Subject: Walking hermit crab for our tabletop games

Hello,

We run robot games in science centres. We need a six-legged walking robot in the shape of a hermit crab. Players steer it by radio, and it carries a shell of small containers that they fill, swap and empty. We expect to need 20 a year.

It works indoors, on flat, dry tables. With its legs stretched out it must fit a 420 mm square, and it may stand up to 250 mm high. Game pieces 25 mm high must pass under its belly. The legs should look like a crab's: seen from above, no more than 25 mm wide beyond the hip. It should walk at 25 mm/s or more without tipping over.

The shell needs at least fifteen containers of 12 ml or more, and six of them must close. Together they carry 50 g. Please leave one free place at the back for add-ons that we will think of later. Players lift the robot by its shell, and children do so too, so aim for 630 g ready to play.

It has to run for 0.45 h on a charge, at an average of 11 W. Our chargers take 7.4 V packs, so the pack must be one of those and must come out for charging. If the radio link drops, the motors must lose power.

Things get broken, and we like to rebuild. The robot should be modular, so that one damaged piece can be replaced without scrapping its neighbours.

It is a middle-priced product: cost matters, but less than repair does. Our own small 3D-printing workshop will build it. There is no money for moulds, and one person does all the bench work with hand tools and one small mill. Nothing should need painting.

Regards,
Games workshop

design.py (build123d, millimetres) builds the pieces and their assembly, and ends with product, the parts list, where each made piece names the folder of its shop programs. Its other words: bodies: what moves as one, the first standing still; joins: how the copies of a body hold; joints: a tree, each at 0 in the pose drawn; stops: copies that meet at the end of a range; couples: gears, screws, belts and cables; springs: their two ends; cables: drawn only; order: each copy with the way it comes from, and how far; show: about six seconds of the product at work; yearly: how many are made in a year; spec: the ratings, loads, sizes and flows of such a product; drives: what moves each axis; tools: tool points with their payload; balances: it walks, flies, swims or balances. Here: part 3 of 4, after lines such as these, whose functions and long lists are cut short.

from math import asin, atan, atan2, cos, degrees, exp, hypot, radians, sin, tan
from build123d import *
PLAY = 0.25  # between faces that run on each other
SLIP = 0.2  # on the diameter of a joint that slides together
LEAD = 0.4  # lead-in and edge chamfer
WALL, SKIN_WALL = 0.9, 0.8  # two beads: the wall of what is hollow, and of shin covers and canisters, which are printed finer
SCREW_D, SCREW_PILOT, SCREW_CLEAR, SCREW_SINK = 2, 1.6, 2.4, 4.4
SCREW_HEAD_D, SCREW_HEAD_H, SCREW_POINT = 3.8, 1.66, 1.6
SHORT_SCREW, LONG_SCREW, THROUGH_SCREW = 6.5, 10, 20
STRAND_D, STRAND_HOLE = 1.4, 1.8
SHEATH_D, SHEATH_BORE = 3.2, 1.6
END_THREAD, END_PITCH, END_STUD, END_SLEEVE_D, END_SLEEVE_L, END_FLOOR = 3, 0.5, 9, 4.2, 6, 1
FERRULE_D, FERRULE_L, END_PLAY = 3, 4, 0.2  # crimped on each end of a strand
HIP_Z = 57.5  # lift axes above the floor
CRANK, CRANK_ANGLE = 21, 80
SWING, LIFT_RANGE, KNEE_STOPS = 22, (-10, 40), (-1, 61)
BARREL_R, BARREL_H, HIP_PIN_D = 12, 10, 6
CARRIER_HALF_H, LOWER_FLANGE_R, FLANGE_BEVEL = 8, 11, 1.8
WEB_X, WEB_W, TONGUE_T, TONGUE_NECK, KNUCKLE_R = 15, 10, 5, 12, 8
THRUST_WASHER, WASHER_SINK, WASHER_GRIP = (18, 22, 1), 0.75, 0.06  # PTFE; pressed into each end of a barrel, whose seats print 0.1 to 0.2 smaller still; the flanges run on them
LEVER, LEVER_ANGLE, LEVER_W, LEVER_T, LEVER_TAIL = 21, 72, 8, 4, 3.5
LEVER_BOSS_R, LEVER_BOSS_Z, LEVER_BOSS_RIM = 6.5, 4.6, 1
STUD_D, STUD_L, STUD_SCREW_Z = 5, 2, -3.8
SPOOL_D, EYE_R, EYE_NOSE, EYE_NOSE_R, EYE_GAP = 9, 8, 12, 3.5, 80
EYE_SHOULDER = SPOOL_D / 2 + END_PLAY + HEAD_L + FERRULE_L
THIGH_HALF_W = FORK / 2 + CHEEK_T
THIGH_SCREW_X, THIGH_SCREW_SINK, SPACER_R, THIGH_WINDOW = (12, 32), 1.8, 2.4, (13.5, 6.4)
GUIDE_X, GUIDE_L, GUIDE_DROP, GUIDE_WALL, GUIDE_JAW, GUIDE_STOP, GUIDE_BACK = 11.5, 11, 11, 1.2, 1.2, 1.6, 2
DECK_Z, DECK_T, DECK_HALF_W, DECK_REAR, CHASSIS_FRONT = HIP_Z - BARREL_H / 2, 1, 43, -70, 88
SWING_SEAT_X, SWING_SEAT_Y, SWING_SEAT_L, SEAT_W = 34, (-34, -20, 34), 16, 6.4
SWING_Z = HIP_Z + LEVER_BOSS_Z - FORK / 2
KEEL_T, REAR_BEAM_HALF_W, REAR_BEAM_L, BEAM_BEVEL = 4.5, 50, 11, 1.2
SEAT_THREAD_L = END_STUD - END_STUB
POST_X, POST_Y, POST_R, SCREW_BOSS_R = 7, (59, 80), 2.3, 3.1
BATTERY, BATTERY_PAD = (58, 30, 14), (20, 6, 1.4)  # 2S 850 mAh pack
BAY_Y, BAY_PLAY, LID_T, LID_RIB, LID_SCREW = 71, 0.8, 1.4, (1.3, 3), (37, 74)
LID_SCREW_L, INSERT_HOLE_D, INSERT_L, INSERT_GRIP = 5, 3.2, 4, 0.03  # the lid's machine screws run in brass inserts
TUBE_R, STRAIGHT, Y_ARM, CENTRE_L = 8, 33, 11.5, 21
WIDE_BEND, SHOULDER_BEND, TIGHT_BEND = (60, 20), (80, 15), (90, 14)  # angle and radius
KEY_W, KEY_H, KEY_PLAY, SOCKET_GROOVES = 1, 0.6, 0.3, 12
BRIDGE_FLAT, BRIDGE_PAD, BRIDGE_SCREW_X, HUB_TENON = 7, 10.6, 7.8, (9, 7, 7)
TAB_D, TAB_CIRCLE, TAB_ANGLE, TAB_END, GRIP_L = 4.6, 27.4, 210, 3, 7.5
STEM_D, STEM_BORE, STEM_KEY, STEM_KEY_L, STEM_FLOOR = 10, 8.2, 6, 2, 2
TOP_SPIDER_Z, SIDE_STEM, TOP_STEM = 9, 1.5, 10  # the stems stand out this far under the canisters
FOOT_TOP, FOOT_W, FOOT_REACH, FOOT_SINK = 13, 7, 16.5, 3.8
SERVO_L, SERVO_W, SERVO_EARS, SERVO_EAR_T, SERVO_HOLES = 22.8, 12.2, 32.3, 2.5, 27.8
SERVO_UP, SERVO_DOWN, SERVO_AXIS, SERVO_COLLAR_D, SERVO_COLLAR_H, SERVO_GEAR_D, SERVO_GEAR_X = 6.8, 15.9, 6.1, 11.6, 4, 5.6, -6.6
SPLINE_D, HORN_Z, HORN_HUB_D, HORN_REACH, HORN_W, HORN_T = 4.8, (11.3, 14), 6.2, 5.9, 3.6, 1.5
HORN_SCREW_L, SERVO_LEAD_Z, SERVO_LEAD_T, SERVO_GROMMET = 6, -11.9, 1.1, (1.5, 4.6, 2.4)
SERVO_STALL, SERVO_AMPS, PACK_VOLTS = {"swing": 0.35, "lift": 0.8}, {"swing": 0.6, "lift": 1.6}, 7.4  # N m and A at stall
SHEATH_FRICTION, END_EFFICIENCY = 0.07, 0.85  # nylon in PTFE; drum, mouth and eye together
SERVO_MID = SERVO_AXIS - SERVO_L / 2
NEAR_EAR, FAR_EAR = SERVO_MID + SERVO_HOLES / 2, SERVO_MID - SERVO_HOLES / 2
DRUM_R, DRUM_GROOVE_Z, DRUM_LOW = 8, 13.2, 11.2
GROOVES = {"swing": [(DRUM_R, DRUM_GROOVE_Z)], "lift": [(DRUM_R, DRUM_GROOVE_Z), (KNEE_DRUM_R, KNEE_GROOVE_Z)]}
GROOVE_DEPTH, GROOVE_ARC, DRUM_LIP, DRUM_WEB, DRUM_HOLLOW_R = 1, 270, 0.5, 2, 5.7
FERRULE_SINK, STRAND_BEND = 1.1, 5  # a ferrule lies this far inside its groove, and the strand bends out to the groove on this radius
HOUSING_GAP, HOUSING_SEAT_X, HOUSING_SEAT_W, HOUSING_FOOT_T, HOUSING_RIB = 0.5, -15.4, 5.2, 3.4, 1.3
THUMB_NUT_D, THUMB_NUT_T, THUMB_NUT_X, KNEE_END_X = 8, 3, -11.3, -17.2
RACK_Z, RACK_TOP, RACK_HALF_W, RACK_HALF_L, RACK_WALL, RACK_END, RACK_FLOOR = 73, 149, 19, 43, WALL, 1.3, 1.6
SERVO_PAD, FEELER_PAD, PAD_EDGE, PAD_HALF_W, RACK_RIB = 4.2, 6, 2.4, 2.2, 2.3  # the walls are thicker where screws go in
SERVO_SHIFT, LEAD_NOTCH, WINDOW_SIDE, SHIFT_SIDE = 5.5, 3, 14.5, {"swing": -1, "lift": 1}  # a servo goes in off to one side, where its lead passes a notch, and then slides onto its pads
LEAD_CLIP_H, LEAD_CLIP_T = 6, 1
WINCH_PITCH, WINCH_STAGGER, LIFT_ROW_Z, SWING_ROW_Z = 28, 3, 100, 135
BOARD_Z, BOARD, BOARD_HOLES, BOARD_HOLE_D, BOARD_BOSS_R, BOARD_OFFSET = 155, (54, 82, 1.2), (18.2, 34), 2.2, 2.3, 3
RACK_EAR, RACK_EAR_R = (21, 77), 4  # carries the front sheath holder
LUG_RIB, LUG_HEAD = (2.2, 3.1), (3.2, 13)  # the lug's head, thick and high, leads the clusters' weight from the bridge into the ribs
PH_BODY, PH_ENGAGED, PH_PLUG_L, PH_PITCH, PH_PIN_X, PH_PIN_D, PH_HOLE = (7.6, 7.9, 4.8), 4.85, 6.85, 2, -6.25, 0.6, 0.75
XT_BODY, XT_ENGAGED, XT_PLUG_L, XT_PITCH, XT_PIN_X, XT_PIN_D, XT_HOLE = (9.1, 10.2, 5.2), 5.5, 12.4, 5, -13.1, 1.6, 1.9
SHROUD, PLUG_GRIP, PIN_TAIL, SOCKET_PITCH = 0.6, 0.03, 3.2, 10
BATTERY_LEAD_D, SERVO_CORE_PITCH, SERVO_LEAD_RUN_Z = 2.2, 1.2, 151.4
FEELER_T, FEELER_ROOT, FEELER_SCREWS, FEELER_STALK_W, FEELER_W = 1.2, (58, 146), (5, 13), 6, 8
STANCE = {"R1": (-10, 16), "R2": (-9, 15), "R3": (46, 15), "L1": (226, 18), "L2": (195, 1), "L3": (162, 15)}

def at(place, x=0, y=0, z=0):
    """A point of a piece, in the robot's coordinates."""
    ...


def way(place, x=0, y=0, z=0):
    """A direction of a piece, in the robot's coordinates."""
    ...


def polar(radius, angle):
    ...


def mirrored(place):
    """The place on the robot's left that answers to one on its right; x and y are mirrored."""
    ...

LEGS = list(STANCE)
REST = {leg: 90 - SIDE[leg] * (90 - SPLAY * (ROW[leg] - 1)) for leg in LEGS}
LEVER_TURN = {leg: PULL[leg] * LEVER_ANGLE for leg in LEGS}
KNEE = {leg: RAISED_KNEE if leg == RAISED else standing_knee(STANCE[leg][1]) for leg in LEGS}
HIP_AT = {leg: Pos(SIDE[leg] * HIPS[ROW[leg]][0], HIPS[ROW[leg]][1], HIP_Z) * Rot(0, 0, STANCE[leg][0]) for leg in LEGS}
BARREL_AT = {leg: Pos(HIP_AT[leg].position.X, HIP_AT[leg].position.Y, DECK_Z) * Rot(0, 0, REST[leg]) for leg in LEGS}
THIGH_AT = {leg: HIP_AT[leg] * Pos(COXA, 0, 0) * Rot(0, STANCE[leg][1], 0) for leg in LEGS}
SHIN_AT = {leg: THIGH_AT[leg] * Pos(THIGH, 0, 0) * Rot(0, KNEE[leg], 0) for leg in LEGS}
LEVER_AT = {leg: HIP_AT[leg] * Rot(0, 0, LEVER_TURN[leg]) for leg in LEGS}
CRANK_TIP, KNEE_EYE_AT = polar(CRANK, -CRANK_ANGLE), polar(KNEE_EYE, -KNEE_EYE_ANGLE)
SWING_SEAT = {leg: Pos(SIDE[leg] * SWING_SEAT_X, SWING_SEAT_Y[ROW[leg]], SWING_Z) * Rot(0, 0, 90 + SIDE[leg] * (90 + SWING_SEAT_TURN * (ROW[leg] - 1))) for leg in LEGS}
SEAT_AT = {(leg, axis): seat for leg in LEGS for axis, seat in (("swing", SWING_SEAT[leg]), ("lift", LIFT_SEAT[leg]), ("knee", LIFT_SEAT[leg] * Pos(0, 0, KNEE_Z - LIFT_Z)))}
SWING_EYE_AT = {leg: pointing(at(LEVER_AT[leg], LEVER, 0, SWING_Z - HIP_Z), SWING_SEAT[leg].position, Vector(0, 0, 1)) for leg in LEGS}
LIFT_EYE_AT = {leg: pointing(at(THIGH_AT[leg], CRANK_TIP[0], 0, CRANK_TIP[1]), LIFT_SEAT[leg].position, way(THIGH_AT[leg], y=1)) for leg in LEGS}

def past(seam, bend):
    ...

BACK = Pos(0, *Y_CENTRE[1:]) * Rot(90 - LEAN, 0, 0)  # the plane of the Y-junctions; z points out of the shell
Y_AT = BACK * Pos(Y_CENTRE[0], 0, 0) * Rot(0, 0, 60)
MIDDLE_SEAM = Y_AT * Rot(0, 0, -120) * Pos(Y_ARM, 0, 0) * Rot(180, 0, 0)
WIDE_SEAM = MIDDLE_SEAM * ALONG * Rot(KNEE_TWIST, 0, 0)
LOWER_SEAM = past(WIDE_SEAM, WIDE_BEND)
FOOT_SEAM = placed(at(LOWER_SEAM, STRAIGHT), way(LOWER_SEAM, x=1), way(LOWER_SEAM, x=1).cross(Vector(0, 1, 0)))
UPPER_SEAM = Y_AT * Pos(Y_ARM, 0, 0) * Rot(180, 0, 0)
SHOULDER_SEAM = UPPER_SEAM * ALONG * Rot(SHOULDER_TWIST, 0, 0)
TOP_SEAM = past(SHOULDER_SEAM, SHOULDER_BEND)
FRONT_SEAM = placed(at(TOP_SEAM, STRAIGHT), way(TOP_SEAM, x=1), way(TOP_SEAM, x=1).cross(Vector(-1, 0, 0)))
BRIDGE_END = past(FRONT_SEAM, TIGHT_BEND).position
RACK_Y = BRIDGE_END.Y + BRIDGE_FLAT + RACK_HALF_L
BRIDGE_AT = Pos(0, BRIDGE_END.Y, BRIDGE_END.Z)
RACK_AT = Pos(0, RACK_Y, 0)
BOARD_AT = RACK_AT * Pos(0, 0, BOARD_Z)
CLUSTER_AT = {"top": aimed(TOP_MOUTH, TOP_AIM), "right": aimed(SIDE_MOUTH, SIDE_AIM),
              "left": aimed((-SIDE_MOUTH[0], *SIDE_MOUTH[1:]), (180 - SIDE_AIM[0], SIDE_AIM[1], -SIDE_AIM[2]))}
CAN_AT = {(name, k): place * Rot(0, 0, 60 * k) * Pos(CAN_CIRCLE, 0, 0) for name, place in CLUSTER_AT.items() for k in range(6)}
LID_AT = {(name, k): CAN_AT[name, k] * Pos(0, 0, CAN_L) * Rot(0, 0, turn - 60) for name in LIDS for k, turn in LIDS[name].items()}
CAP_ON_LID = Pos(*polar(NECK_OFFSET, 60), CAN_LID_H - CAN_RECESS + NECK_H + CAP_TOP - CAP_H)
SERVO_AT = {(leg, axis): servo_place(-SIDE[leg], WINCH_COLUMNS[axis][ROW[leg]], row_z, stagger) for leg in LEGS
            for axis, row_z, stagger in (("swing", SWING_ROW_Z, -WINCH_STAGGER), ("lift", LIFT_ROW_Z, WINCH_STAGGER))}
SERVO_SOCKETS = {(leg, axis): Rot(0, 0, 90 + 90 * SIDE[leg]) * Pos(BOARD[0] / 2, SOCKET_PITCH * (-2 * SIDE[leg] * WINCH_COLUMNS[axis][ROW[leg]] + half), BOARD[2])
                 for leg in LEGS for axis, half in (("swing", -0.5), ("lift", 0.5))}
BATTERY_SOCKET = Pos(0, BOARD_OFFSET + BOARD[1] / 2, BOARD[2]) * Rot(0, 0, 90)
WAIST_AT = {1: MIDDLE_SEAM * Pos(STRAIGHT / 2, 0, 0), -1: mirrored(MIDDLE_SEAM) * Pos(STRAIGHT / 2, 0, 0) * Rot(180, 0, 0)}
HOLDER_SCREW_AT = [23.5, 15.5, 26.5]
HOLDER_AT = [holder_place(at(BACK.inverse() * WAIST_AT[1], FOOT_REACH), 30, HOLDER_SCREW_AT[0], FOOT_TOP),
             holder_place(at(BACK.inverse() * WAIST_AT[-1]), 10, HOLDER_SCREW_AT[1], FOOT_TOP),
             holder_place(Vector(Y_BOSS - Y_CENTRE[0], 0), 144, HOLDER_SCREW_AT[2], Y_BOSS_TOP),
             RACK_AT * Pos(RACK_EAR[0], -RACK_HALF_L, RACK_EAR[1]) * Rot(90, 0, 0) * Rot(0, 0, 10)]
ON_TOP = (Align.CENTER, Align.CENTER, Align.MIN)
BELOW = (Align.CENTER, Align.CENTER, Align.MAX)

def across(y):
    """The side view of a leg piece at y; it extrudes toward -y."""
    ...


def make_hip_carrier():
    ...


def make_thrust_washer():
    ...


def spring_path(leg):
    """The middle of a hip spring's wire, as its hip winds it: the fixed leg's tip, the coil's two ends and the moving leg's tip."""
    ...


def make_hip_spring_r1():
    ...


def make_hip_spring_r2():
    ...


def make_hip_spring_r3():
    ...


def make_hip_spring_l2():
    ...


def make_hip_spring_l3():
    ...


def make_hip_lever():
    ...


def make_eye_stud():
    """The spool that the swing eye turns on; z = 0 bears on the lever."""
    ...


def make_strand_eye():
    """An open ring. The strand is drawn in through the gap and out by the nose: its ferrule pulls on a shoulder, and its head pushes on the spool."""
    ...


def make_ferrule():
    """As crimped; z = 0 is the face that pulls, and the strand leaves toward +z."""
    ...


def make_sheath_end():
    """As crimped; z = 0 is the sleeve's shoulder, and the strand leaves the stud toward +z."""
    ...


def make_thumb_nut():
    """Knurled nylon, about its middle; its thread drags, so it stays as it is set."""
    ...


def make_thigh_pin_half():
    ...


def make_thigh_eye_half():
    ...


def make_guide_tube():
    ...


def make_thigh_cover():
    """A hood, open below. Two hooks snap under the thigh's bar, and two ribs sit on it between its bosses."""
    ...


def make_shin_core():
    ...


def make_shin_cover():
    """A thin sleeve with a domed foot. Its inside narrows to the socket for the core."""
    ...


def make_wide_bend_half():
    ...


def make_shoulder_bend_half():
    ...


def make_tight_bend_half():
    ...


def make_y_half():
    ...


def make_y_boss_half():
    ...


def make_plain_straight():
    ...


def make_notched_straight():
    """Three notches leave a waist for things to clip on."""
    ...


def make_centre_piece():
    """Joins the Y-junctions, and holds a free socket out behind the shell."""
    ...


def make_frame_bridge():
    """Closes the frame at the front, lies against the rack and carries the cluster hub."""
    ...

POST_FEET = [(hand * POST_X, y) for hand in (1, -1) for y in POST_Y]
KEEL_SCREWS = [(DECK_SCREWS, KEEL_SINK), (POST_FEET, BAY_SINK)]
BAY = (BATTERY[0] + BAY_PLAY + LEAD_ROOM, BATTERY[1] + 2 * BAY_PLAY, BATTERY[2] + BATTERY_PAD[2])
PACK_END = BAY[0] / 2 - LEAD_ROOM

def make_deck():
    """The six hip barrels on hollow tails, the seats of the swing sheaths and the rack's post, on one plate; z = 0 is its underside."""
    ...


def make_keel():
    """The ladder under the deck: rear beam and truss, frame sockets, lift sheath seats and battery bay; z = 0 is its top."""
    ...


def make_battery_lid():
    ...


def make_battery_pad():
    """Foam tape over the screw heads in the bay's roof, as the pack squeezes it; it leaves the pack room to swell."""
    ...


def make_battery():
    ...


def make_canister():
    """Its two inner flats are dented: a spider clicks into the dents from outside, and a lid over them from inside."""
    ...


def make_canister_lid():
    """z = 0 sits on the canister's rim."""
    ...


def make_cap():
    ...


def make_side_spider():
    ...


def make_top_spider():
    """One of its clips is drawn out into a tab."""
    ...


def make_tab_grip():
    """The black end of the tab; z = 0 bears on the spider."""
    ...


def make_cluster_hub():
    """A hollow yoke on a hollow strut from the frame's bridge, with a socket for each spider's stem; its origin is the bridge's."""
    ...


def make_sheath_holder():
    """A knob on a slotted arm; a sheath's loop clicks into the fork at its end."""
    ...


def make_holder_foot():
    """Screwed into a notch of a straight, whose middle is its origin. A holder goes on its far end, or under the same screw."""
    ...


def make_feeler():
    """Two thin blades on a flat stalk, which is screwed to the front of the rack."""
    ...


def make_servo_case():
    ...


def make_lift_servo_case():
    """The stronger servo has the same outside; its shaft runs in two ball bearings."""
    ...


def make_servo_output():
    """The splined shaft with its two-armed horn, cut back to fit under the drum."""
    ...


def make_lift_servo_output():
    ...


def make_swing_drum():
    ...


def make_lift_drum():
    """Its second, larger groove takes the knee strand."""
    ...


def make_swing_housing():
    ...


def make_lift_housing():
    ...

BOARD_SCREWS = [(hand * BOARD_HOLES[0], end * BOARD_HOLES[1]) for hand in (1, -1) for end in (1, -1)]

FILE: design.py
def make_servo_rack():
    """An open box with six servo windows in each side; its origin is under its middle, on the floor."""
    home, inner, end = RACK_AT.inverse(), RACK_HALF_W - RACK_WALL, RACK_HALF_L - RACK_END
    rear, front = across(-RACK_HALF_L), Plane.XZ.offset(-RACK_HALF_L).reverse()
    post = [(x, y - RACK_Y) for x, y in POST_FEET]
    with BuildPart() as rack:
        with BuildSketch(Plane.XY.offset(RACK_Z)):
            RectangleRounded(2 * RACK_HALF_W, 2 * RACK_HALF_L, 1)
        extrude(amount=RACK_TOP - RACK_Z)
        with BuildSketch(Plane.XY.offset(RACK_Z + RACK_FLOOR)):
            Rectangle(2 * inner, 2 * end)
        extrude(amount=RACK_TOP, mode=Mode.SUBTRACT)
        with BuildSketch(Plane.XY.offset(RACK_Z)):  # of the floor, a rim and a bar over each end of the post stay
            Rectangle(2 * inner - 3, 2 * end - 3)
            with Locations(*[(0, y - RACK_Y) for y in POST_Y]):
                Rectangle(2 * inner, 4 * POST_R, mode=Mode.SUBTRACT)
            with Locations(*post):
                Circle(SCREW_CLEAR / 2)
        extrude(amount=RACK_FLOOR, mode=Mode.SUBTRACT)
        with BuildSketch(Plane.XY.offset(RACK_Z)):  # their ribs
            with Locations(*[(0, y - RACK_Y + hand * (2 * POST_R - WALL / 2)) for y in POST_Y for hand in (1, -1)]):
                Rectangle(2 * inner, WALL)
        extrude(amount=2.5 * RACK_FLOOR)
        for x in (hand * x for hand in (1, -1) for x in FEELER_SCREWS):  # the pads for the feelers' screws
            with BuildSketch(Plane.YZ.offset(x)):
                high, low = FEELER_ROOT[1] + PAD_HALF_W, FEELER_ROOT[1] - PAD_HALF_W
                Polygon((end, high), (RACK_HALF_L - FEELER_PAD, high), (RACK_HALF_L - FEELER_PAD, low), (end, low - FEELER_PAD + RACK_END), align=None)
            extrude(amount=PAD_HALF_W, both=True)
        with BuildSketch(Plane.XY.offset(RACK_Z)):  # a clip for the battery's two leads
            with Locations((0, RACK_HALF_L)):
                room = 2 * BATTERY_LEAD_D + LEAD, BATTERY_LEAD_D + SLIP
                Rectangle(room[0] + 2 * LEAD_CLIP_T, room[1] + LEAD_CLIP_T, align=(Align.CENTER, Align.MIN))
                Rectangle(*room, align=(Align.CENTER, Align.MIN), mode=Mode.SUBTRACT)
                Rectangle(BATTERY_LEAD_D - LEAD, room[0], align=(Align.CENTER, Align.MIN), mode=Mode.SUBTRACT)
        extrude(amount=LEAD_CLIP_H)
        low, high, side = SERVO_AXIS - SERVO_L - PLAY, SERVO_AXIS + PLAY, SERVO_W / 2 + PLAY
        for (_, axis), servo in SERVO_AT.items():
            hand, place = SHIFT_SIDE[axis], home * servo
            with BuildSketch(Plane(place * Rot(90, 0, 0))):  # a pad for each ear's screw; the lower has a sloping foot
                Polygon((FAR_EAR - PAD_EDGE - SERVO_PAD + RACK_WALL, -RACK_WALL), (FAR_EAR - PAD_EDGE, -SERVO_PAD), (low, -SERVO_PAD), (low, -RACK_WALL), align=None)
                Polygon((high, -RACK_WALL), (high, -SERVO_PAD), (NEAR_EAR + PAD_EDGE, -SERVO_PAD), (NEAR_EAR + PAD_EDGE, -RACK_WALL), align=None)
            extrude(amount=PAD_HALF_W, both=True)
            with BuildSketch(Plane(place * Pos(0, -hand * (side + WALL / 2), 0) * Rot(90, 0, 0))):  # a rib beside the case
                Polygon((FAR_EAR - RACK_RIB, -RACK_WALL), (FAR_EAR, -RACK_WALL - RACK_RIB), (NEAR_EAR, -RACK_WALL - RACK_RIB), (NEAR_EAR, -RACK_WALL), align=None)
            extrude(amount=WALL / 2, both=True)
            with BuildSketch(Plane(place)):
                notch, jamb = high + LEAD_NOTCH, PAD_HALF_W + SLIP
                corners = [(low, -side), (high, -side), (high, jamb), (notch, jamb), (notch, WINDOW_SIDE), (low - LEAD_NOTCH, WINDOW_SIDE), (low - LEAD_NOTCH, side), (low, side)]
                Polygon(*[(x, hand * y) for x, y in corners][::hand], align=None)
                with Locations((NEAR_EAR, 0), (FAR_EAR, 0)):
                    Circle(SCREW_PILOT / 2)
            extrude(amount=-SERVO_PAD, mode=Mode.SUBTRACT)
        with BuildSketch(Plane.XZ):  # gabled windows lighten the ends
            with Locations(*[(0, z + SERVO_MID - 3) for z in (SWING_ROW_Z, LIFT_ROW_Z)]):
                add(gable(2 * inner - 6, SERVO_L + 9))
        extrude(amount=RACK_HALF_L, both=True, mode=Mode.SUBTRACT)
        with BuildSketch(rear):  # the lug for the frame's bridge, and the ear for a sheath holder
            lug = [(inner, RACK_TOP), (BRIDGE_PAD, BRIDGE_END.Z - TUBE_R / 2), (BRIDGE_PAD, BRIDGE_END.Z + SCREW_BOSS_R)]
            Polygon(*lug, *[(-x, z) for x, z in lug[::-1]], align=None)
            with Locations((RACK_EAR[0] - 1, RACK_EAR[1])):
                Rectangle(2 * RACK_EAR_R + 4, 2 * RACK_EAR_R)
        extrude(amount=-RACK_END)
        with BuildSketch(rear):  # two ribs lead from the lug into the side walls
            rib = [*lug[:2], (BRIDGE_PAD - LUG_RIB[0], lug[1][1]), (inner, RACK_TOP - 2 * LUG_RIB[0])]
            for hand in (1, -1):
                Polygon(*[(hand * x, z) for x, z in rib][::hand], align=None)
        extrude(amount=-RACK_END - LUG_RIB[1])
        with BuildSketch(Plane.YZ):  # the head; its foot slopes, and prints without support
            (thick, high), crown = LUG_HEAD, lug[2][1]
            with Locations((-RACK_HALF_L, crown)):
                Polygon((0, 0), (0, -high), (RACK_END, -high), (thick, thick - RACK_END - high), (thick, 0), align=None)
        extrude(amount=BRIDGE_PAD, both=True)
        with BuildSketch(rear):
            with Locations((0, (RACK_TOP + BRIDGE_END.Z) / 2 - 2)):
                add(gable(BRIDGE_PAD + 3, BRIDGE_END.Z - RACK_TOP - 2))
        extrude(amount=-thick, mode=Mode.SUBTRACT)
        with Locations(rear):
            with Locations((BRIDGE_SCREW_X, BRIDGE_END.Z), (-BRIDGE_SCREW_X, BRIDGE_END.Z)):
                Hole(SCREW_CLEAR / 2, thick)
            with Locations(RACK_EAR):
                Hole(SCREW_CLEAR / 2, RACK_END)
        with Locations(front):
            with Locations(*[(hand * x, -FEELER_ROOT[1]) for hand in (1, -1) for x in FEELER_SCREWS]):
                Hole(SCREW_PILOT / 2, FEELER_PAD)
        with Locations(*[(x, y, RACK_TOP) for x, y in BOARD_SCREWS]):
            Cone(SLIP, BOARD_BOSS_R, BOARD_BOSS_R, align=BELOW)
            Cylinder(BOARD_BOSS_R, BOARD_Z - RACK_TOP, align=ON_TOP)
            Cylinder(SCREW_PILOT / 2, BOARD_Z - RACK_TOP, align=ON_TOP, mode=Mode.SUBTRACT)
    return rack.part


def gable(width, height):
    """A window with a pointed top, which prints without support."""
    with BuildSketch(mode=Mode.PRIVATE) as window:
        w, h = width / 2, height / 2
        Polygon((-w, -h), (w, -h), (w, h - w), (0, h), (-w, h - w), align=None)
        fillet(window.vertices(), 1.5)
    return window.sketch


def make_control_board():
    with BuildPart() as board:
        with BuildSketch():
            with Locations((0, BOARD_OFFSET)):
                RectangleRounded(*BOARD[:2], 2)
            with Locations(*BOARD_SCREWS):
                Circle(BOARD_HOLE_D / 2, mode=Mode.SUBTRACT)
            with Locations(*[tuple(at(place, PH_PIN_X, k * PH_PITCH))[:2] for place in SERVO_SOCKETS.values() for k in (-1, 0, 1)]):
                Circle(PH_HOLE / 2, mode=Mode.SUBTRACT)
            with Locations(*[tuple(at(BATTERY_SOCKET, XT_PIN_X, hand * XT_PITCH / 2))[:2] for hand in (1, -1)]):
                Circle(XT_HOLE / 2, mode=Mode.SUBTRACT)
        extrude(amount=BOARD[2])
    return board.part


def keyed_section(body, shrink=0):
    """A connector's section on z = 0; two cut corners let its plug in one way only."""
    with BuildSketch(Plane.YZ, mode=Mode.PRIVATE) as section:
        with Locations((0, body[2] / 2)):
            Rectangle(body[1] - 2 * shrink, body[2] - 2 * shrink)
        chamfer(section.vertices().group_by(Axis.X)[0], 1.2 - shrink / 2)
    return section.sketch


def board_socket(body, engaged, pin_x, pin_d, pins):
    with BuildPart() as part:
        extrude(keyed_section(body), amount=-body[0])
        extrude(keyed_section(body, SHROUD), amount=-engaged, mode=Mode.SUBTRACT)
        with Locations(*[(pin_x, y, body[2] / 2) for y in pins]):
            Cylinder(pin_d / 2, body[2] / 2 + PIN_TAIL, align=BELOW)
            if pin_x < -body[0]:  # the pins leave by the back
                with Locations((-pin_d, 0)):
                    Box(pin_d - pin_x - body[0], pin_d + 0.2, pin_d, align=(Align.MIN, Align.CENTER, Align.CENTER))
    return part.part


def lead_plug(body, engaged, length):
    with BuildPart() as part:
        extrude(keyed_section(body, SHROUD - PLUG_GRIP), amount=-engaged)
        extrude(keyed_section(body), amount=length - engaged)
    return part.part


def make_servo_socket():
    return board_socket(PH_BODY, PH_ENGAGED, PH_PIN_X, PH_PIN_D, (-PH_PITCH, 0, PH_PITCH))


def make_servo_plug():
    return lead_plug(PH_BODY, PH_ENGAGED, PH_PLUG_L)


def make_battery_socket():
    return board_socket(XT_BODY, XT_ENGAGED, XT_PIN_X, XT_PIN_D, (-XT_PITCH / 2, XT_PITCH / 2))


def make_battery_plug():
    return lead_plug(XT_BODY, XT_ENGAGED, XT_PLUG_L)

def tapping_screw(length):
    """Pan-head screw for plastics; the head bears on z = 0."""
    r, head = SCREW_D / 2, SCREW_HEAD_D / 2
    with BuildPart() as screw:
        with BuildSketch(Plane.XZ):
            Polygon((0, -length), (0.2, -length), (r, SCREW_POINT - length), (r, 0), (head, 0), (head, 0.96), (1.3, SCREW_HEAD_H), (0, SCREW_HEAD_H), align=None)
        revolve(axis=Axis.Z)
        with Locations(Pos(0, 0, SCREW_HEAD_H), Pos(0, 0, SCREW_HEAD_H) * Rot(0, 0, 90)):
            Box(2, 0.45, 0.9, align=BELOW, mode=Mode.SUBTRACT)
    return screw.part


def make_short_screw():
    return tapping_screw(SHORT_SCREW)


def make_long_screw():
    return tapping_screw(LONG_SCREW)


def make_through_screw():
    return tapping_screw(THROUGH_SCREW)


def machine_screw(length):
    """ISO 7045 M2; the head bears on z = 0."""
    with BuildPart() as screw:
        Cylinder(2, 1.6, align=ON_TOP)
        chamfer(screw.edges().sort_by(Axis.Z)[-1], 0.8)
        Cylinder(SCREW_D / 2, length, align=BELOW)
        with Locations(Pos(0, 0, 1.6), Pos(0, 0, 1.6) * Rot(0, 0, 90)):
            Box(2, 0.45, 0.9, align=BELOW, mode=Mode.SUBTRACT)
    return screw.part


def make_horn_screw():
    """Bought with a locking patch."""
    return machine_screw(HORN_SCREW_L)


def make_lid_screw():
    return machine_screw(LID_SCREW_L)


def make_lid_insert():
    """Melted into the keel, with z = 0 flush; its knurls are drawn only as far as they grip."""
    with BuildPart() as insert:
        Cylinder(INSERT_HOLE_D / 2 + INSERT_GRIP, INSERT_L, align=ON_TOP)
        Hole(SCREW_D / 2)
    return insert.part


# ---------------------------------------------------------------- places of the copies
FLIP = Rot(180, 0, 0)
WINCHES = list(SERVO_AT)


def both_sides(*seams):
    return [place for seam in seams for place in (seam, mirrored(seam))]


def halves(seams, bend):
    """A bend is two like halves, the second turned end for end."""
    return [place for seam in seams for place in (seam, past(seam, bend) * Rot(0, 180, 0))]


def between(seam, onward, turn=0):
    """A straight from `seam`, turned by whole grooves; its sockets share what the next piece's twist is off a groove."""
    step = 360 / SOCKET_GROOVES
    twist = degrees(atan2(-way(onward, z=1).dot(way(seam, y=1)), way(onward, z=1).dot(way(seam, z=1))))
    return seam * Rot(((twist + step / 2) % step - step / 2) / 2 + turn, 0, 0)


NOTCHED_SEAMS = [place for seam in (between(MIDDLE_SEAM, WIDE_SEAM), between(UPPER_SEAM, SHOULDER_SEAM), between(TOP_SEAM, FRONT_SEAM, -90))
                 for place in (seam, mirrored(seam) * FLIP)] + [between(LOWER_SEAM, FOOT_SEAM, -30)]
Y_OUTER_AT = [Y_AT, mirrored(Y_AT) * FLIP]
WIDE_SEAMS, SHOULDER_SEAMS, TIGHT_SEAMS = both_sides(WIDE_SEAM), both_sides(SHOULDER_SEAM), both_sides(FOOT_SEAM, FRONT_SEAM)
FEELER_AT = [RACK_AT * Pos(0, RACK_HALF_L + FEELER_T / 2, FEELER_ROOT[1]) * Rot(0, 0, turn) * Rot(90, 0, 0) for turn in (0, 180)]
TAB_AT = CLUSTER_AT["top"] * Pos(*polar(TAB_CIRCLE, TAB_ANGLE), TAB_END)
GUIDE_AT = {leg: THIGH_AT[leg] * Pos(GUIDE_X, 0, -GUIDE_DROP) for leg in LEGS}
STEMS = {"top": TOP_STEM, "right": SIDE_STEM, "left": SIDE_STEM}
KEEL_UNDERSIDE = DECK_Z - KEEL_T
LID_Z = KEEL_UNDERSIDE - BAY[2]


def swing_strand(leg):
    """The bare swing strand, from seat to eye, at the two ends of the hip's range."""
    ends = [Pos(HIP_AT[leg].position) * Rot(0, 0, REST[leg] + LEVER_TURN[leg] + turn) for turn in (-SWING, SWING)]
    return [at(end, LEVER, 0, SWING_Z - HIP_Z) - SWING_SEAT[leg].position for end in ends]


# Degrees of the servo for one of the joint, as the mean over its range
LIFT_STROKE = polar(CRANK, CRANK_ANGLE + LIFT_RANGE[0])[0] - polar(CRANK, CRANK_ANGLE + LIFT_RANGE[1])[0]
RATIO = {(leg, "lift"): round(degrees(LIFT_STROKE / DRUM_R) / (LIFT_RANGE[1] - LIFT_RANGE[0]), 2) for leg in LEGS} | {
    (leg, "swing"): round(degrees((first.length - last.length) / DRUM_R) / (2 * SWING), 2) for leg in LEGS for first, last in [swing_strand(leg)]}
# Degrees of a strand eye on its spool for one of the joint: it keeps pointing at its seat
EYE_RATIO = {(leg, "lift"): -1 for leg in LEGS} | {
    (leg, "swing"): round(degrees(asin(first.normalized().cross(last.normalized()).Z)) / (2 * SWING) - 1, 2) for leg in LEGS for first, last in [swing_strand(leg)]}
RANGE = {(leg, "lift"): [end - STANCE[leg][1] for end in LIFT_RANGE] for leg in LEGS} | {
    (leg, "swing"): [(REST[leg] - STANCE[leg][0] + 180) % 360 - 180 + end for end in (-SWING, SWING)] for leg in LEGS}
# At the slack end of its range a strand just reaches its groove
DRUM_TURN = {winch: -25 + RATIO[winch] * sum(RANGE[winch]) / 2 for winch in WINCHES}
DRUM_AT = {winch: SERVO_AT[winch] * Rot(0, 0, DRUM_TURN[winch]) for winch in WINCHES}

# Each strand has a winch and a groove, two ferrules, and a threaded end on each end of its sheath
STRANDS = list(SEAT_AT)
WINCH_OF = {(leg, axis): (leg, "swing" if axis == "swing" else "lift") for leg, axis in STRANDS}
GROOVE_OF = {(leg, axis): int(axis == "knee") for leg, axis in STRANDS}
GROOVE_AT = {strand: Pos(0, *GROOVES["lift"][GROOVE_OF[strand]]) for strand in STRANDS}
LUG_AT = {leg: SHIN_AT[leg] * Pos(KNEE_EYE_AT[0], 0, KNEE_EYE_AT[1]) for leg in LEGS}
EYE_AT = {(leg, "swing"): SWING_EYE_AT[leg] for leg in LEGS} | {(leg, "lift"): LIFT_EYE_AT[leg] for leg in LEGS}
LEG_FERRULE_AT = {(leg, axis): LUG_AT[leg] * Pos(0, TONGUE_T / 2, 0) * Rot(90, 0, 0) if axis == "knee" else EYE_AT[leg, axis] * Pos(EYE_SHOULDER, 0, 0) * Rot(0, 90, 0)
                  for leg, axis in STRANDS}
DRUM_FERRULE_AT = {strand: DRUM_AT[WINCH_OF[strand]] * Pos(radius - FERRULE_SINK, FERRULE_L / 2, z) * Rot(-90, 0, 0)
                   for strand in STRANDS for radius, z in [GROOVES["lift"][GROOVE_OF[strand]]]}
SEAT_END_AT = {strand: seat * Pos(SEAT_THREAD_L, 0, 0) * Rot(0, -90, 0) for strand, seat in SEAT_AT.items()}
WINCH_END_AT = {strand: SERVO_AT[winch] * GROOVE_AT[strand] * Pos(KNEE_END_X if GROOVE_OF[strand] else HOUSING_SEAT_X, 0, 0) * Rot(0, 90, 0) for strand, winch in WINCH_OF.items()}
THUMB_NUT_AT = [SERVO_AT[leg, "lift"] * GROOVE_AT[leg, "knee"] * Pos(THUMB_NUT_X, 0, 0) * Rot(0, 90, 0) for leg in LEGS]
WASHER_AT = [HIP_AT[leg] * turn * Pos(0, 0, BARREL_H / 2 - WASHER_SINK) for turn in (Location(), FLIP) for leg in LEGS]

# Screws, by what they hold; each has its place, with z toward the driver
SHORT_SCREWS = {
    "hip": [HIP_AT[leg] * Pos(0, 0, -CARRIER_HALF_H) * FLIP for leg in LEGS],
    "servo": [SERVO_AT[winch] * Pos(NEAR_EAR, 0, SERVO_EAR_T) for winch in WINCHES],
    "board": [BOARD_AT * Pos(x, y, BOARD[2]) for x, y in BOARD_SCREWS],
    "feeler": [RACK_AT * Pos(hand * x, RACK_HALF_L + FEELER_T, FEELER_ROOT[1]) * Rot(-90, 0, 0) for hand in (1, -1) for x in FEELER_SCREWS],
    "rack": [Pos(x, y, RACK_Z + RACK_FLOOR) for x, y in POST_FEET],
    "thigh": [THIGH_AT[leg] * Pos(x, THIGH_SCREW_SINK - THIGH_HALF_W, 0) * Rot(90, 0, 0) for leg in LEGS for x in THIGH_SCREW_X]}
LONG_SCREWS = {
    "housing": [SERVO_AT[winch] * Pos(FAR_EAR, 0, SERVO_EAR_T + HOUSING_FOOT_T) for winch in WINCHES],
    "keel": [Pos(x, y, KEEL_UNDERSIDE + sink) * FLIP for screws, sink in KEEL_SCREWS for x, y in screws],
    "stud": [LEVER_AT[leg] * Pos(LEVER, 0, LEVER_BOSS_Z + STUD_SCREW_Z) * FLIP for leg in LEGS],
    "bridge": [BRIDGE_AT * Pos(hand * BRIDGE_SCREW_X, BRIDGE_FLAT + LUG_HEAD[0], 0) * Rot(-90, 0, 0) for hand in (1, -1)],
    "hub": [BRIDGE_AT * Pos(0, BRIDGE_FLAT - 3, 0) * Rot(-90, 0, 0)],
    "stem": [place * Pos(0, 0, STEM_FLOOR - STEMS[name]) for name, place in CLUSTER_AT.items()],
    "foot": [WAIST_AT[1] * Pos(0, 0, FOOT_TOP - FOOT_SINK)],
    "right holder": [HOLDER_AT[0] * Pos(HOLDER_SCREW_AT[0], 0, 0) * FLIP],
    "junction holder": [HOLDER_AT[2] * Pos(HOLDER_SCREW_AT[2], 0, 0) * FLIP],
    "rack holder": [HOLDER_AT[3] * Pos(0, 0, -RACK_END) * FLIP]}
THROUGH_SCREWS = {"left holder": [HOLDER_AT[1] * Pos(HOLDER_SCREW_AT[1], 0, 0) * FLIP], "tab": [TAB_AT * Pos(0, 0, -GRIP_L) * FLIP]}
MACHINE_SCREWS = {"lid": [Pos(hand * LID_SCREW[0], LID_SCREW[1], LID_Z - LID_T) * FLIP for hand in (1, -1)]}
INSERT_AT = [Pos(hand * LID_SCREW[0], LID_SCREW[1], LID_Z) for hand in (1, -1)]

if __name__ == "__main__":
    carrier, lever, stud, eye = make_hip_carrier(), make_hip_lever(), make_eye_stud(), make_strand_eye()
    pin_half, eye_half, guide, hood = make_thigh_pin_half(), make_thigh_eye_half(), make_guide_tube(), make_thigh_cover()
    core, sleeve = make_shin_core(), make_shin_cover()
    notched, junction = make_notched_straight(), make_y_half()
    wide, shoulder, tight = make_wide_bend_half(), make_shoulder_bend_half(), make_tight_bend_half()
    can, lid, cap, side_spider = make_canister(), make_canister_lid(), make_cap(), make_side_spider()
    holder, foot, feeler = make_sheath_holder(), make_holder_foot(), make_feeler()
    case, output, lift_case, lift_output = make_servo_case(), make_servo_output(), make_lift_servo_case(), make_lift_servo_output()
    washer, ferrule, sheath_end, thumb_nut = make_thrust_washer(), make_ferrule(), make_sheath_end(), make_thumb_nut()
    slack_spring = make_hip_spring_r3()
    swing_drum, lift_drum, swing_housing, lift_housing = make_swing_drum(), make_lift_drum(), make_swing_housing(), make_lift_housing()
    servo_socket, servo_plug, pad = make_servo_socket(), make_servo_plug(), make_battery_pad()
    short, long, through, horn_screw = make_short_screw(), make_long_screw(), make_through_screw(), make_horn_screw()
    lid_screw, lid_insert = make_lid_screw(), make_lid_insert()
    assembly = Compound(children=[
        Pos(0, 0, DECK_Z) * make_deck(),  # Deck-1
        Pos(0, 0, DECK_Z) * make_keel(),  # Keel-1
        Pos(PACK_END - BATTERY[0] / 2, BAY_Y, LID_Z) * make_battery(),  # Battery-1
        *[Pos(0, y, KEEL_UNDERSIDE) * pad for y in POST_Y],  # Battery pad
        Pos(0, 0, LID_Z) * make_battery_lid(),  # Battery lid-1
        *[place * lid_insert for place in INSERT_AT],  # Lid insert
        *[place * lid_screw for place in MACHINE_SCREWS["lid"]],  # Lid screw
        *[HIP_AT[leg] * carrier for leg in LEGS],  # Hip carrier
        *[place * washer for place in WASHER_AT],  # Thrust washer
        BARREL_AT["R1"] * make_hip_spring_r1(),  # Hip spring R1-1
        BARREL_AT["R2"] * make_hip_spring_r2(),  # Hip spring R2-1
        *[BARREL_AT[leg] * slack_spring for leg in ("R3", "L1")],  # Hip spring R3
        BARREL_AT["L2"] * make_hip_spring_l2(),  # Hip spring L2-1
        BARREL_AT["L3"] * make_hip_spring_l3(),  # Hip spring L3-1
        *[LEVER_AT[leg] * lever for leg in LEGS],  # Hip lever
        *[LEVER_AT[leg] * Pos(LEVER, 0, LEVER_BOSS_Z) * stud for leg in LEGS],  # Eye stud
        *[place * eye for place in [*SWING_EYE_AT.values(), *LIFT_EYE_AT.values()]],  # Strand eye
        *[THIGH_AT[leg] * pin_half for leg in LEGS],  # Thigh pin half
        *[THIGH_AT[leg] * eye_half for leg in LEGS],  # Thigh eye half
        *[GUIDE_AT[leg] * Rot(0, 90, 0) * guide for leg in LEGS],  # Guide tube
        *[THIGH_AT[leg] * hood for leg in LEGS],  # Thigh cover
        *[SHIN_AT[leg] * core for leg in LEGS],  # Shin core
        *[SHIN_AT[leg] * sleeve for leg in LEGS],  # Shin cover
        BACK * make_centre_piece(),  # Centre piece-1
        *[place * junction for place in (*Y_OUTER_AT, Y_AT * FLIP)],  # Y half
        mirrored(Y_AT) * make_y_boss_half(),  # Y boss half-1
        *[place * notched for place in NOTCHED_SEAMS],  # Notched straight
        mirrored(between(LOWER_SEAM, FOOT_SEAM)) * make_plain_straight(),  # Plain straight-1
        *[place * wide for place in halves(WIDE_SEAMS, WIDE_BEND)],  # Wide bend half
        *[place * shoulder for place in halves(SHOULDER_SEAMS, SHOULDER_BEND)],  # Shoulder bend half
        *[place * tight for place in halves(TIGHT_SEAMS, TIGHT_BEND)],  # Tight bend half
        BRIDGE_AT * make_frame_bridge(),  # Frame bridge-1
        BRIDGE_AT * make_cluster_hub(),  # Cluster hub-1
        CLUSTER_AT["top"] * make_top_spider(),  # Top spider-1
        TAB_AT * make_tab_grip(),  # Tab grip-1
        *[CLUSTER_AT[name] * side_spider for name in ("right", "left")],  # Side spider
        *[place * can for place in CAN_AT.values()],  # Canister
        *[place * lid for place in LID_AT.values()],  # Canister lid
        *[place * CAP_ON_LID * cap for place in LID_AT.values()],  # Cap
        *[place * foot for place in WAIST_AT.values()],  # Holder foot
        *[place * holder for place in HOLDER_AT],  # Sheath holder
        *[place * feeler for place in FEELER_AT],  # Feeler
        RACK_AT * make_servo_rack(),  # Servo rack-1
        *[SERVO_AT[leg, "swing"] * case for leg in LEGS],  # Servo case
        *[DRUM_AT[leg, "swing"] * output for leg in LEGS],  # Servo output
        *[SERVO_AT[leg, "lift"] * lift_case for leg in LEGS],  # Lift servo case
        *[DRUM_AT[leg, "lift"] * lift_output for leg in LEGS],  # Lift servo output
        *[DRUM_AT[leg, "swing"] * swing_drum for leg in LEGS],  # Swing drum
        *[DRUM_AT[leg, "lift"] * lift_drum for leg in LEGS],  # Lift drum
        *[SERVO_AT[leg, "swing"] * swing_housing for leg in LEGS],  # Swing housing
        *[SERVO_AT[leg, "lift"] * lift_housing for leg in LEGS],  # Lift housing
        *[DRUM_AT[winch] * Pos(0, 0, HORN_Z[1] + DRUM_WEB) * horn_screw for winch in WINCHES],  # Horn screw
        *[place * ferrule for place in [*LEG_FERRULE_AT.values(), *DRUM_FERRULE_AT.values()]],  # Ferrule
        *[place * sheath_end for place in [*SEAT_END_AT.values(), *WINCH_END_AT.values()]],  # Sheath end
        *[place * thumb_nut for place in THUMB_NUT_AT],  # Thumb nut
        BOARD_AT * make_control_board(),  # Control board-1
        *[BOARD_AT * place * servo_socket for place in SERVO_SOCKETS.values()],  # Servo socket
        *[BOARD_AT * place * servo_plug for place in SERVO_SOCKETS.values()],  # Servo plug
        BOARD_AT * BATTERY_SOCKET * make_battery_socket(),  # Battery socket-1
        BOARD_AT * BATTERY_SOCKET * make_battery_plug(),  # Battery plug-1
        *[place * short for places in SHORT_SCREWS.values() for place in places],  # Short screw
        *[place * long for places in LONG_SCREWS.values() for place in places],  # Long screw
        *[place * through for places in THROUGH_SCREWS.values() for place in places],  # Through screw
    ])

# ---------------------------------------------------------------- the product
GREY, ORANGE, WHITE, RED, BLACK, CREAM = "#8f9497 plastic", "#f2600f plastic", "#eeebe6 plastic", "#dc1c14 plastic", "#1d1d1f plastic", "#e9e1cb plastic"
MILKY = "#f1e0e0 plastic"  # natural, over an orange core
COLOURS = {
    GREY: ["Deck", "Keel", "Battery lid", "Hip carrier", "Hip lever", "Eye stud", "Shin core", "Centre piece", "Y half", "Y boss half",
           "Notched straight", "Plain straight", "Wide bend half", "Shoulder bend half", "Tight bend half", "Top spider", "Side spider"],
    ORANGE: ["Thigh pin half", "Thigh eye half"],
    WHITE: ["Shin cover"],
    MILKY: ["Thigh cover"],
    RED: ["Canister", "Canister lid", "Cap"],
    BLACK: ["Strand eye", "Frame bridge", "Tab grip", "Cluster hub", "Holder foot", "Sheath holder", "Servo rack",
            "Swing drum", "Lift drum", "Swing housing", "Lift housing"],
    CREAM: ["Feeler"]}
SERVOS = {"swing": f"hobby servo micro 13 g, digital, metal gears, potentiometer, {SERVO_STALL['swing']} N m and {SERVO_AMPS['swing']} A at stall on {PACK_VOLTS} V, 0.15 s for 60 degrees",
          "lift": f"hobby servo micro 20 g, digital, coreless, steel gears, two ball bearings, potentiometer, settable torque limit, stall cut-out, "
                  f"{SERVO_STALL['lift']} N m and {SERVO_AMPS['lift']} A at stall on {PACK_VOLTS} V, 0.12 s for 60 degrees"}
HORN_THREAD = [{"male": False, "d": SCREW_D, "pitch": 0.4, "from": [0, 0, HORN_Z[1]], "to": [0, 0, HORN_Z[1] - HORN_SCREW_L + 1]}]
PIECES = {name: {"folder": name.lower().replace(" ", "_"), "material": "ABS", "finish": finish} for finish, names in COLOURS.items() for name in names} | {
    "Guide tube": {"folder": "guide_tube", "material": "PTFE", "finish": "white plastic"},
    "Control board": {"folder": "control_board", "material": "FR4", "finish": "green plastic"},
    "Servo case": {"bought": SERVOS["swing"], "material": "pa6, glass-filled", "finish": "black plastic", "grams": 12.4},
    "Servo output": {"bought": SERVOS["swing"], "material": "brass", "finish": "white plastic", "grams": 0.9, "threads": HORN_THREAD},
    "Lift servo case": {"bought": SERVOS["lift"], "material": "aluminium", "finish": "black paint", "grams": 19},
    "Lift servo output": {"bought": SERVOS["lift"], "material": "steel", "finish": "white plastic", "grams": 1, "threads": HORN_THREAD},
    "Thrust washer": {"bought": "ptfe washer {} x {} x {}".format(*THRUST_WASHER), "material": "PTFE", "finish": "white plastic", "grams": 0.28},
    "Ferrule": {"bought": f"aluminium crimp stop for {STRAND_D} mm nylon line, {FERRULE_D} x {FERRULE_L}", "material": "aluminium", "finish": "aluminium", "grams": 0.06},
    "Sheath end": {"bought": f"threaded Bowden conduit end M{END_THREAD} x {END_STUD}, aluminium, crimp type for {SHEATH_D} mm conduit", "material": "aluminium", "finish": "aluminium", "grams": 0.22,
                   "threads": [{"male": True, "d": END_THREAD, "pitch": END_PITCH, "from": [0, 0, 0], "to": [0, 0, END_STUD]}]},
    "Thumb nut": {"bought": f"nylon knurled thumb nut M{END_THREAD}, {THUMB_NUT_D} x {THUMB_NUT_T}", "material": "pa6", "finish": "black plastic", "grams": 0.15,
                  "threads": [{"male": False, "d": END_THREAD, "pitch": END_PITCH, "from": [0, 0, -THUMB_NUT_T / 2], "to": [0, 0, THUMB_NUT_T / 2]}]},
    "Battery": {"bought": "lithium polymer pack 2S 7.4 V 0.85 Ah 30C, with protection and balancing board and thermistor", "material": "cell in aluminium foil", "finish": "black plastic", "grams": 46},
    "Battery pad": {"bought": "self-adhesive foam tape, 2 mm thick", "material": "EVA foam", "finish": "black rubber", "grams": 0.05},
    "Servo socket": {"bought": "JST S3B-PH-K board connector, 3 pins, 2 A", "material": "pa6", "finish": "white plastic", "grams": 0.2},
    "Servo plug": {"bought": "JST PHR-3 plug, 3 pins, 2 A", "material": "pa6", "finish": "white plastic", "grams": 0.1},
    "Battery socket": {"bought": "XT30PW-M board connector, 2 pins, 15 A", "material": "pa6", "finish": "yellow plastic", "grams": 1.1},
    "Battery plug": {"bought": "XT30U-F plug, 2 pins, 15 A", "material": "pa6", "finish": "yellow plastic", "grams": 1},
    "Short screw": {"bought": f"TAPPING {SCREW_D}x{SHORT_SCREW}", "finish": "blackened steel"},
    "Long screw": {"bought": f"TAPPING {SCREW_D}x{LONG_SCREW}", "finish": "blackened steel"},
    "Through screw": {"bought": f"TAPPING {SCREW_D}x{THROUGH_SCREW}", "finish": "blackened steel"},
    "Horn screw": {"bought": f"ISO7045 M{SCREW_D}x{HORN_SCREW_L}"},
    "Lid screw": {"bought": f"ISO7045 M{SCREW_D}x{LID_SCREW_L}"},
    "Lid insert": {"bought": f"heat-set brass insert M{SCREW_D} x {INSERT_L}, for a {INSERT_HOLE_D} mm hole", "material": "brass", "finish": "brass", "grams": 0.18,
                   "threads": [{"male": False, "d": SCREW_D, "pitch": 0.4, "from": [0, 0, 0], "to": [0, 0, INSERT_L]}]}}
PIECES["Feeler"]["flexible"] = True
HIP_SPRING = {leg: "Hip spring R3-2" if leg == "L1" else f"Hip spring {leg}-1" for leg in LEGS}
PIECES |= {f"Hip spring {leg}": {"folder": f"hip_spring_{leg.lower()}", "material": "spring steel", "finish": "steel"} for leg in LEGS if leg != "L1"}


def numbered(piece, groups):
    """The names of a piece's copies, group by group."""
    numbers = iter(range(1, 1 + sum(map(len, groups.values()))))
    return {key: [f"{piece}-{next(numbers)}" for _ in places] for key, places in groups.items()}


SCREWS = numbered("Short screw", SHORT_SCREWS) | numbered("Long screw", LONG_SCREWS) | numbered("Through screw", THROUGH_SCREWS) | numbered("Lid screw", MACHINE_SCREWS)
SCREW_PLACES = SHORT_SCREWS | LONG_SCREWS | THROUGH_SCREWS | MACHINE_SCREWS
N = {key: k + 1 for keys in (LEGS, WINCHES, CAN_AT) for k, key in enumerate(keys)}
SERVO_OF = {(leg, axis): [f"{'Servo' if axis == 'swing' else 'Lift servo'} {part}-{N[leg]}" for part in ("case", "output")] for leg, axis in WINCHES}
LEG_FERRULE, DRUM_FERRULE, SEAT_END, WINCH_END = ({strand: f"{piece}-{k + 1 + end * len(STRANDS)}" for k, strand in enumerate(STRANDS)}
                                                  for piece in ("Ferrule", "Sheath end") for end in (0, 1))
LID_N = {key: k + 1 for k, key in enumerate(LID_AT)}
SPIDERS = {"top": "Top spider-1", "right": "Side spider-1", "left": "Side spider-2"}
UP, DOWN = [0, 0, 1], [0, 0, -1]


def xyz(vector):
    return [round(v, 4) for v in vector]


def hinge(name, on, moves, place, axis, span=None):
    return {"name": name, "type": "hinge", "on": on, "moves": moves, "at": xyz(place.position), "axis": xyz(axis)} | ({"range": span} if span else {})


def put(copies, toward, travel):
    return {"put": [copies] if isinstance(copies, str) else list(copies), "from": xyz(toward), "travel": travel}


def screw_in(key, *which, travel=25):
    """A step for the screws of one kind (or some of them) that go in the same way."""
    which = which or range(len(SCREWS[key]))
    return put([SCREWS[key][k] for k in which], way(SCREW_PLACES[key][which[0]], z=1), travel)


# The way of each sheath from its winch to its seat on the chassis
SHEATH_WAYS = {
    ("R1", "swing"): [(-29, 31, 91), (-26, 27, 81), (-18, 7, 62), (-1, -20, 57)],
    ("R1", "lift"): [(-30, 17, 60), (-30, -4, 58), (-59, -51, 91), (-61, -75, 87), (-52, -83, 76), (-20, -59, 57), (16, -39, 43)],
    ("R1", "knee"): [(-35, 25, 63), (-17, -2, 49), (-4, -16, 45), (22, -38, 45)],
    ("R2", "swing"): [(-29, 60, 91), (-27, 53, 78), (-24, 26, 63), (-15, 3, 55)],
    ("R2", "lift"): [(-31, 80, 67), (-10, 43, 54), (-4, 29, 49), (5, 13, 44)],
    ("R2", "knee"): [(-35, 81, 64), (-15, 40, 57), (-10, 29, 56), (-1, 16, 53)],
    ("R3", "swing"): [(-29, 88, 93), (-26, 80, 78), (-18, 54, 61), (-3, 35, 57)],
    ("R3", "lift"): [(-28, 54, 62), (-18, 46, 51), (-2, 37, 46), (13, 37, 42)],
    ("R3", "knee"): [(-22, 44, 53), (-15, 37, 48), (-3, 32, 45), (17, 36, 45)],
    ("L1", "swing"): [(32, 12, 101), (30, 10, 75), (17, -7, 63), (3, -21, 62)],
    ("L1", "lift"): [(29, 11, 63), (27, 2, 59), (54, -29, 69), (78, -56, 96), (75, -64, 101), (53, -87, 102), (46, -91, 91), (34, -85, 75), (17, -63, 59), (5, -50, 49), (-18, -41, 42)],
    ("L1", "knee"): [(32, 11, 59), (24, 0, 50), (13, -11, 43), (-6, -27, 41)],
    ("L2", "swing"): [(33, 38, 95), (31, 26, 74), (28, 18, 69), (1, -15, 61)],
    ("L2", "lift"): [(25, 67, 61), (10, 43, 55), (3, 27, 52), (-10, 8, 45)],
    ("L2", "knee"): [(30, 67, 60), (15, 43, 55), (8, 27, 51), (-9, 5, 47)],
    ("L3", "swing"): [(32, 65, 93), (27, 55, 74), (15, 41, 64), (0, 32, 61)],
    ("L3", "lift"): [(30, 46, 66), (15, 41, 49), (6, 40, 44), (-12, 39, 40)],
    ("L3", "knee"): [(33, 45, 61), (18, 45, 49), (3, 43, 45), (-8, 41, 44)]}


def sheath_way(leg, axis):
    """A sheath's path between the mouths of its two ends, in steps of about 10 mm, each with its direction."""
    start, seat = WINCH_END_AT[leg, axis], SEAT_END_AT[leg, axis]
    mouth = SWING_SEAT_L - SEAT_THREAD_L if axis == "swing" else END_SLEEVE_L
    path = Spline(at(start, z=-END_SLEEVE_L), *SHEATH_WAYS[leg, axis], at(seat, z=-mouth), tangents=[way(start, z=-1), way(seat, z=1)], tangent_scalars=[1, 1])
    steps = round(path.length / 10)
    return [(path @ (k / steps), path % (k / steps)) for k in range(steps + 1)]


def efficiency(leg, axis):
    """Of a strand: friction grows with the angle that its sheath turns through."""
    path = sheath_way(leg, axis)
    turn = sum(radians(a.get_angle(b)) for (_, a), (_, b) in zip(path, path[1:]))
    return END_EFFICIENCY * exp(-SHEATH_FRICTION * turn)


BODIES, JOINTS, COUPLES, DRIVES, JOINS, SPRINGS, STOPS, HIP_STEPS, LEG_STEPS = {"body": ["Deck-1"]}, [], [], [], [], [], [], [], []

for leg, n in ((leg, N[leg]) for leg in LEGS):
    swing_eye, lift_eye, side = f"Strand eye-{n}", f"Strand eye-{n + len(LEGS)}", way(THIGH_AT[leg], y=1)
    upper_washer, lower_washer = f"Thrust washer-{n}", f"Thrust washer-{n + len(LEGS)}"
    BODIES |= {f"{leg} hip": [f"Hip carrier-{n}", f"Hip lever-{n}", f"Eye stud-{n}", SCREWS["hip"][n - 1], SCREWS["stud"][n - 1]],
               f"{leg} thigh": [f"Thigh pin half-{n}", f"Thigh eye half-{n}", f"Guide tube-{n}", f"Thigh cover-{n}", *SCREWS["thigh"][2 * n - 2:2 * n]],
               f"{leg} shin": [f"Shin core-{n}", f"Shin cover-{n}", LEG_FERRULE[leg, "knee"]],
               f"{leg} swing eye": [swing_eye, LEG_FERRULE[leg, "swing"]], f"{leg} lift eye": [lift_eye, LEG_FERRULE[leg, "lift"]]}
    JOINTS += [hinge(f"{leg} swing", "body", f"{leg} hip", HIP_AT[leg], UP, RANGE[leg, "swing"]),
               hinge(f"{leg} lift", f"{leg} hip", f"{leg} thigh", THIGH_AT[leg], side, RANGE[leg, "lift"]),
               hinge(f"{leg} knee", f"{leg} thigh", f"{leg} shin", SHIN_AT[leg], side, [end - KNEE[leg] for end in KNEE_STOPS]),
               hinge(f"{leg} swing eye", f"{leg} hip", f"{leg} swing eye", SWING_EYE_AT[leg], UP),
               hinge(f"{leg} lift eye", f"{leg} thigh", f"{leg} lift eye", LIFT_EYE_AT[leg], side)]
    JOINS += [[f"Shin cover-{n}", f"Shin core-{n}", "snap"], [f"Thigh cover-{n}", f"Thigh pin half-{n}", "snap"], [f"Thigh cover-{n}", f"Thigh eye half-{n}", "snap"],
              [f"Hip lever-{n}", f"Hip carrier-{n}", "press"], [upper_washer, "Deck-1", "press"], [lower_washer, "Deck-1", "press"]]
    # The spring gives 0.10 N m at the hip's slack end and 0.16 at the other, at 1270 MPa, and keeps 5 to 9 N in the strand; the greased hip drags with 0.05 N m
    fixed_tip, _, _, moving_tip = spring_path(leg)
    SPRINGS.append({"copy": HIP_SPRING[leg], "from": ["body", xyz(at(BARREL_AT[leg], *fixed_tip))], "to": [f"{leg} hip", xyz(at(BARREL_AT[leg], *moving_tip))]})
    # Where the foot comes under the knee, the shin folds onto its stop, which then takes the load in place of the strand
    STOPS += [{"joint": f"{leg} knee", "at": end - KNEE[leg], "between": [f"Shin core-{n}", f"Thigh pin half-{n}"]} for end in KNEE_STOPS]
    for axis in ("swing", "lift"):
        w, ratio, strands = N[leg, axis], RATIO[leg, axis], [strand for strand in STRANDS if WINCH_OF[strand] == (leg, axis)]
        BODIES[f"{leg} {axis} drum"] = [SERVO_OF[leg, axis][1], f"{axis.capitalize()} drum-{n}", f"Horn screw-{w}", *[DRUM_FERRULE[strand] for strand in strands]]
        JOINTS.append(hinge(f"{leg} {axis} drum", "body", f"{leg} {axis} drum", SERVO_AT[leg, axis], way(SERVO_AT[leg, axis], z=-1)))
        # A crank's ratio varies by a tenth over its range, and the controller takes out a strand's slack in its sheath when it turns back
        COUPLES += [{"follows": f"{leg} {axis} drum", "drive": f"{leg} {axis}", "ratio": ratio, "cable": True},
                    {"follows": f"{leg} {axis} eye", "drive": f"{leg} {axis}", "ratio": EYE_RATIO[leg, axis], "cable": True}]
        # A plug, the battery's too, is held by the friction of its contacts, and is pulled by hand
        JOINS += [[f"Servo socket-{w}", "Control board-1", "solder"], [f"Servo plug-{w}", f"Servo socket-{w}", "press"]]
        # The peak is the servo's stall, less its strands' friction; a hobby servo has no rating, and is taken to bear 0.4 of that for long.
        # A lift servo's own torque limit, which is set on its loaded leg, is not counted in that peak.
        # A middle foot with 5 N on it, 71 mm from the lift axis and 29 mm from the knee, asks 0.50 N m of a rated 0.56. Lift and knee strands
        # bear that in pull, and push only to raise their own leg, with 0.5 N. A swing servo pulls against the hip's spring, which drives the way back.
        peak = SERVO_STALL[axis] * abs(ratio) * len(strands) / sum(1 / efficiency(*strand) for strand in strands)
        DRIVES.append({"joint": f"{leg} {axis}", "by": SERVO_OF[leg, axis], "rated": round(0.4 * peak, 2), "peak": round(peak, 2),
                       "speed": 90 if axis == "swing" else 120, "brake": False})
    # A hip's full swing slackens its lift and knee strands by 0.6 mm either way, which the controller makes up
    # Each knee runs through 50 degrees from where its thumb nut is trimmed, between its stops. Its strand rides over the lift eye, and it keeps within 2 degrees of this ratio
    COUPLES.append({"follows": f"{leg} knee", "drive": f"{leg} lift", "ratio": 1, "cable": True})
    HIP_STEPS += [put(HIP_SPRING[leg], UP, BARREL_H), put(upper_washer, UP, 3), put(lower_washer, DOWN, 3)]
    LEG_STEPS += [
        *[{"group": f"{axis} eye {leg}", "steps": [{"put": [eye]}, put(LEG_FERRULE[leg, axis], way(EYE_AT[leg, axis], x=-1), 2 * EYE_R + 2)]}
          for axis, eye in (("swing", swing_eye), ("lift", lift_eye))],
        {"group": f"leg {leg}", "steps": [
            {"put": [f"Thigh pin half-{n}"]}, put(f"Guide tube-{n}", way(THIGH_AT[leg], x=-1), GUIDE_L + 1),
            put([f"Hip carrier-{n}", f"Shin core-{n}"], -side, 15), put(f"@lift eye {leg}", -side, 15), put(LEG_FERRULE[leg, "knee"], side, 6),
            put(f"Thigh eye half-{n}", -side, 10), screw_in("thigh", 2 * n - 2, 2 * n - 1),
            put(f"Thigh cover-{n}", way(THIGH_AT[leg], z=1), 25), put(f"Shin cover-{n}", way(SHIN_AT[leg], x=1), 55)]},
        {"group": f"lever {leg}", "steps": [{"put": [f"Eye stud-{n}"]}, put(f"@swing eye {leg}", UP, 15), put(f"Hip lever-{n}", UP, 20), screw_in("stud", n - 1)]},
        put(f"@leg {leg}", way(HIP_AT[leg], x=1), 30), put(f"@lever {leg}", UP, 22), screw_in("hip", n - 1)]

# The frame, from each Y-junction outward: the pieces, the way they come from, and what they click into
SIDE_STEPS = {}
for k, hand in enumerate((1, -1)):
    def seam_of(seam):
        return way(seam if hand > 0 else mirrored(seam), x=1)

    def pair(piece, row):
        return [f"{piece}-{4 * row + 2 * k + j}" for j in (1, 2)]

    junction = [f"Y half-{k + 1}", "Y half-3" if hand > 0 else "Y boss half-1"]
    middle, upper, top = ([f"Notched straight-{2 * row + k + 1}"] for row in range(3))
    lower = ["Notched straight-7" if hand > 0 else "Plain straight-1"]
    knee, over, foot_bend, front = pair("Wide bend half", 0), pair("Shoulder bend half", 0), pair("Tight bend half", 0), pair("Tight bend half", 1)
    chain = [(middle, MIDDLE_SEAM, junction), (knee, WIDE_SEAM, middle), (lower, LOWER_SEAM, knee), (foot_bend, FOOT_SEAM, lower),
             (upper, UPPER_SEAM, junction), (over, SHOULDER_SEAM, upper), (top, TOP_SEAM, over), (front, FRONT_SEAM, top)]
    ends = [(junction, ["Centre piece-1"]), (front, ["Frame bridge-1"]), (foot_bend, ["Keel-1"])]
    JOINS += [[a, b, "snap"] for new, old in [(new, old) for new, _, old in chain] + ends for a in new for b in old]
    SIDE_STEPS[hand] = [{"put": junction[:1]}, put(junction[1], way(BACK, z=-1), 5),
                        *[put(copy, seam_of(seam), 12) for new, seam, _ in chain for copy in new],
                        put(f"Holder foot-{k + 1}", way(BACK, z=-1), 10), *([screw_in("foot")] if hand > 0 else []),
                        put(f"Sheath holder-{k + 1}", way(BACK, z=-1), 12), screw_in("right holder" if hand > 0 else "left holder")]

CLUSTER_STEPS = []
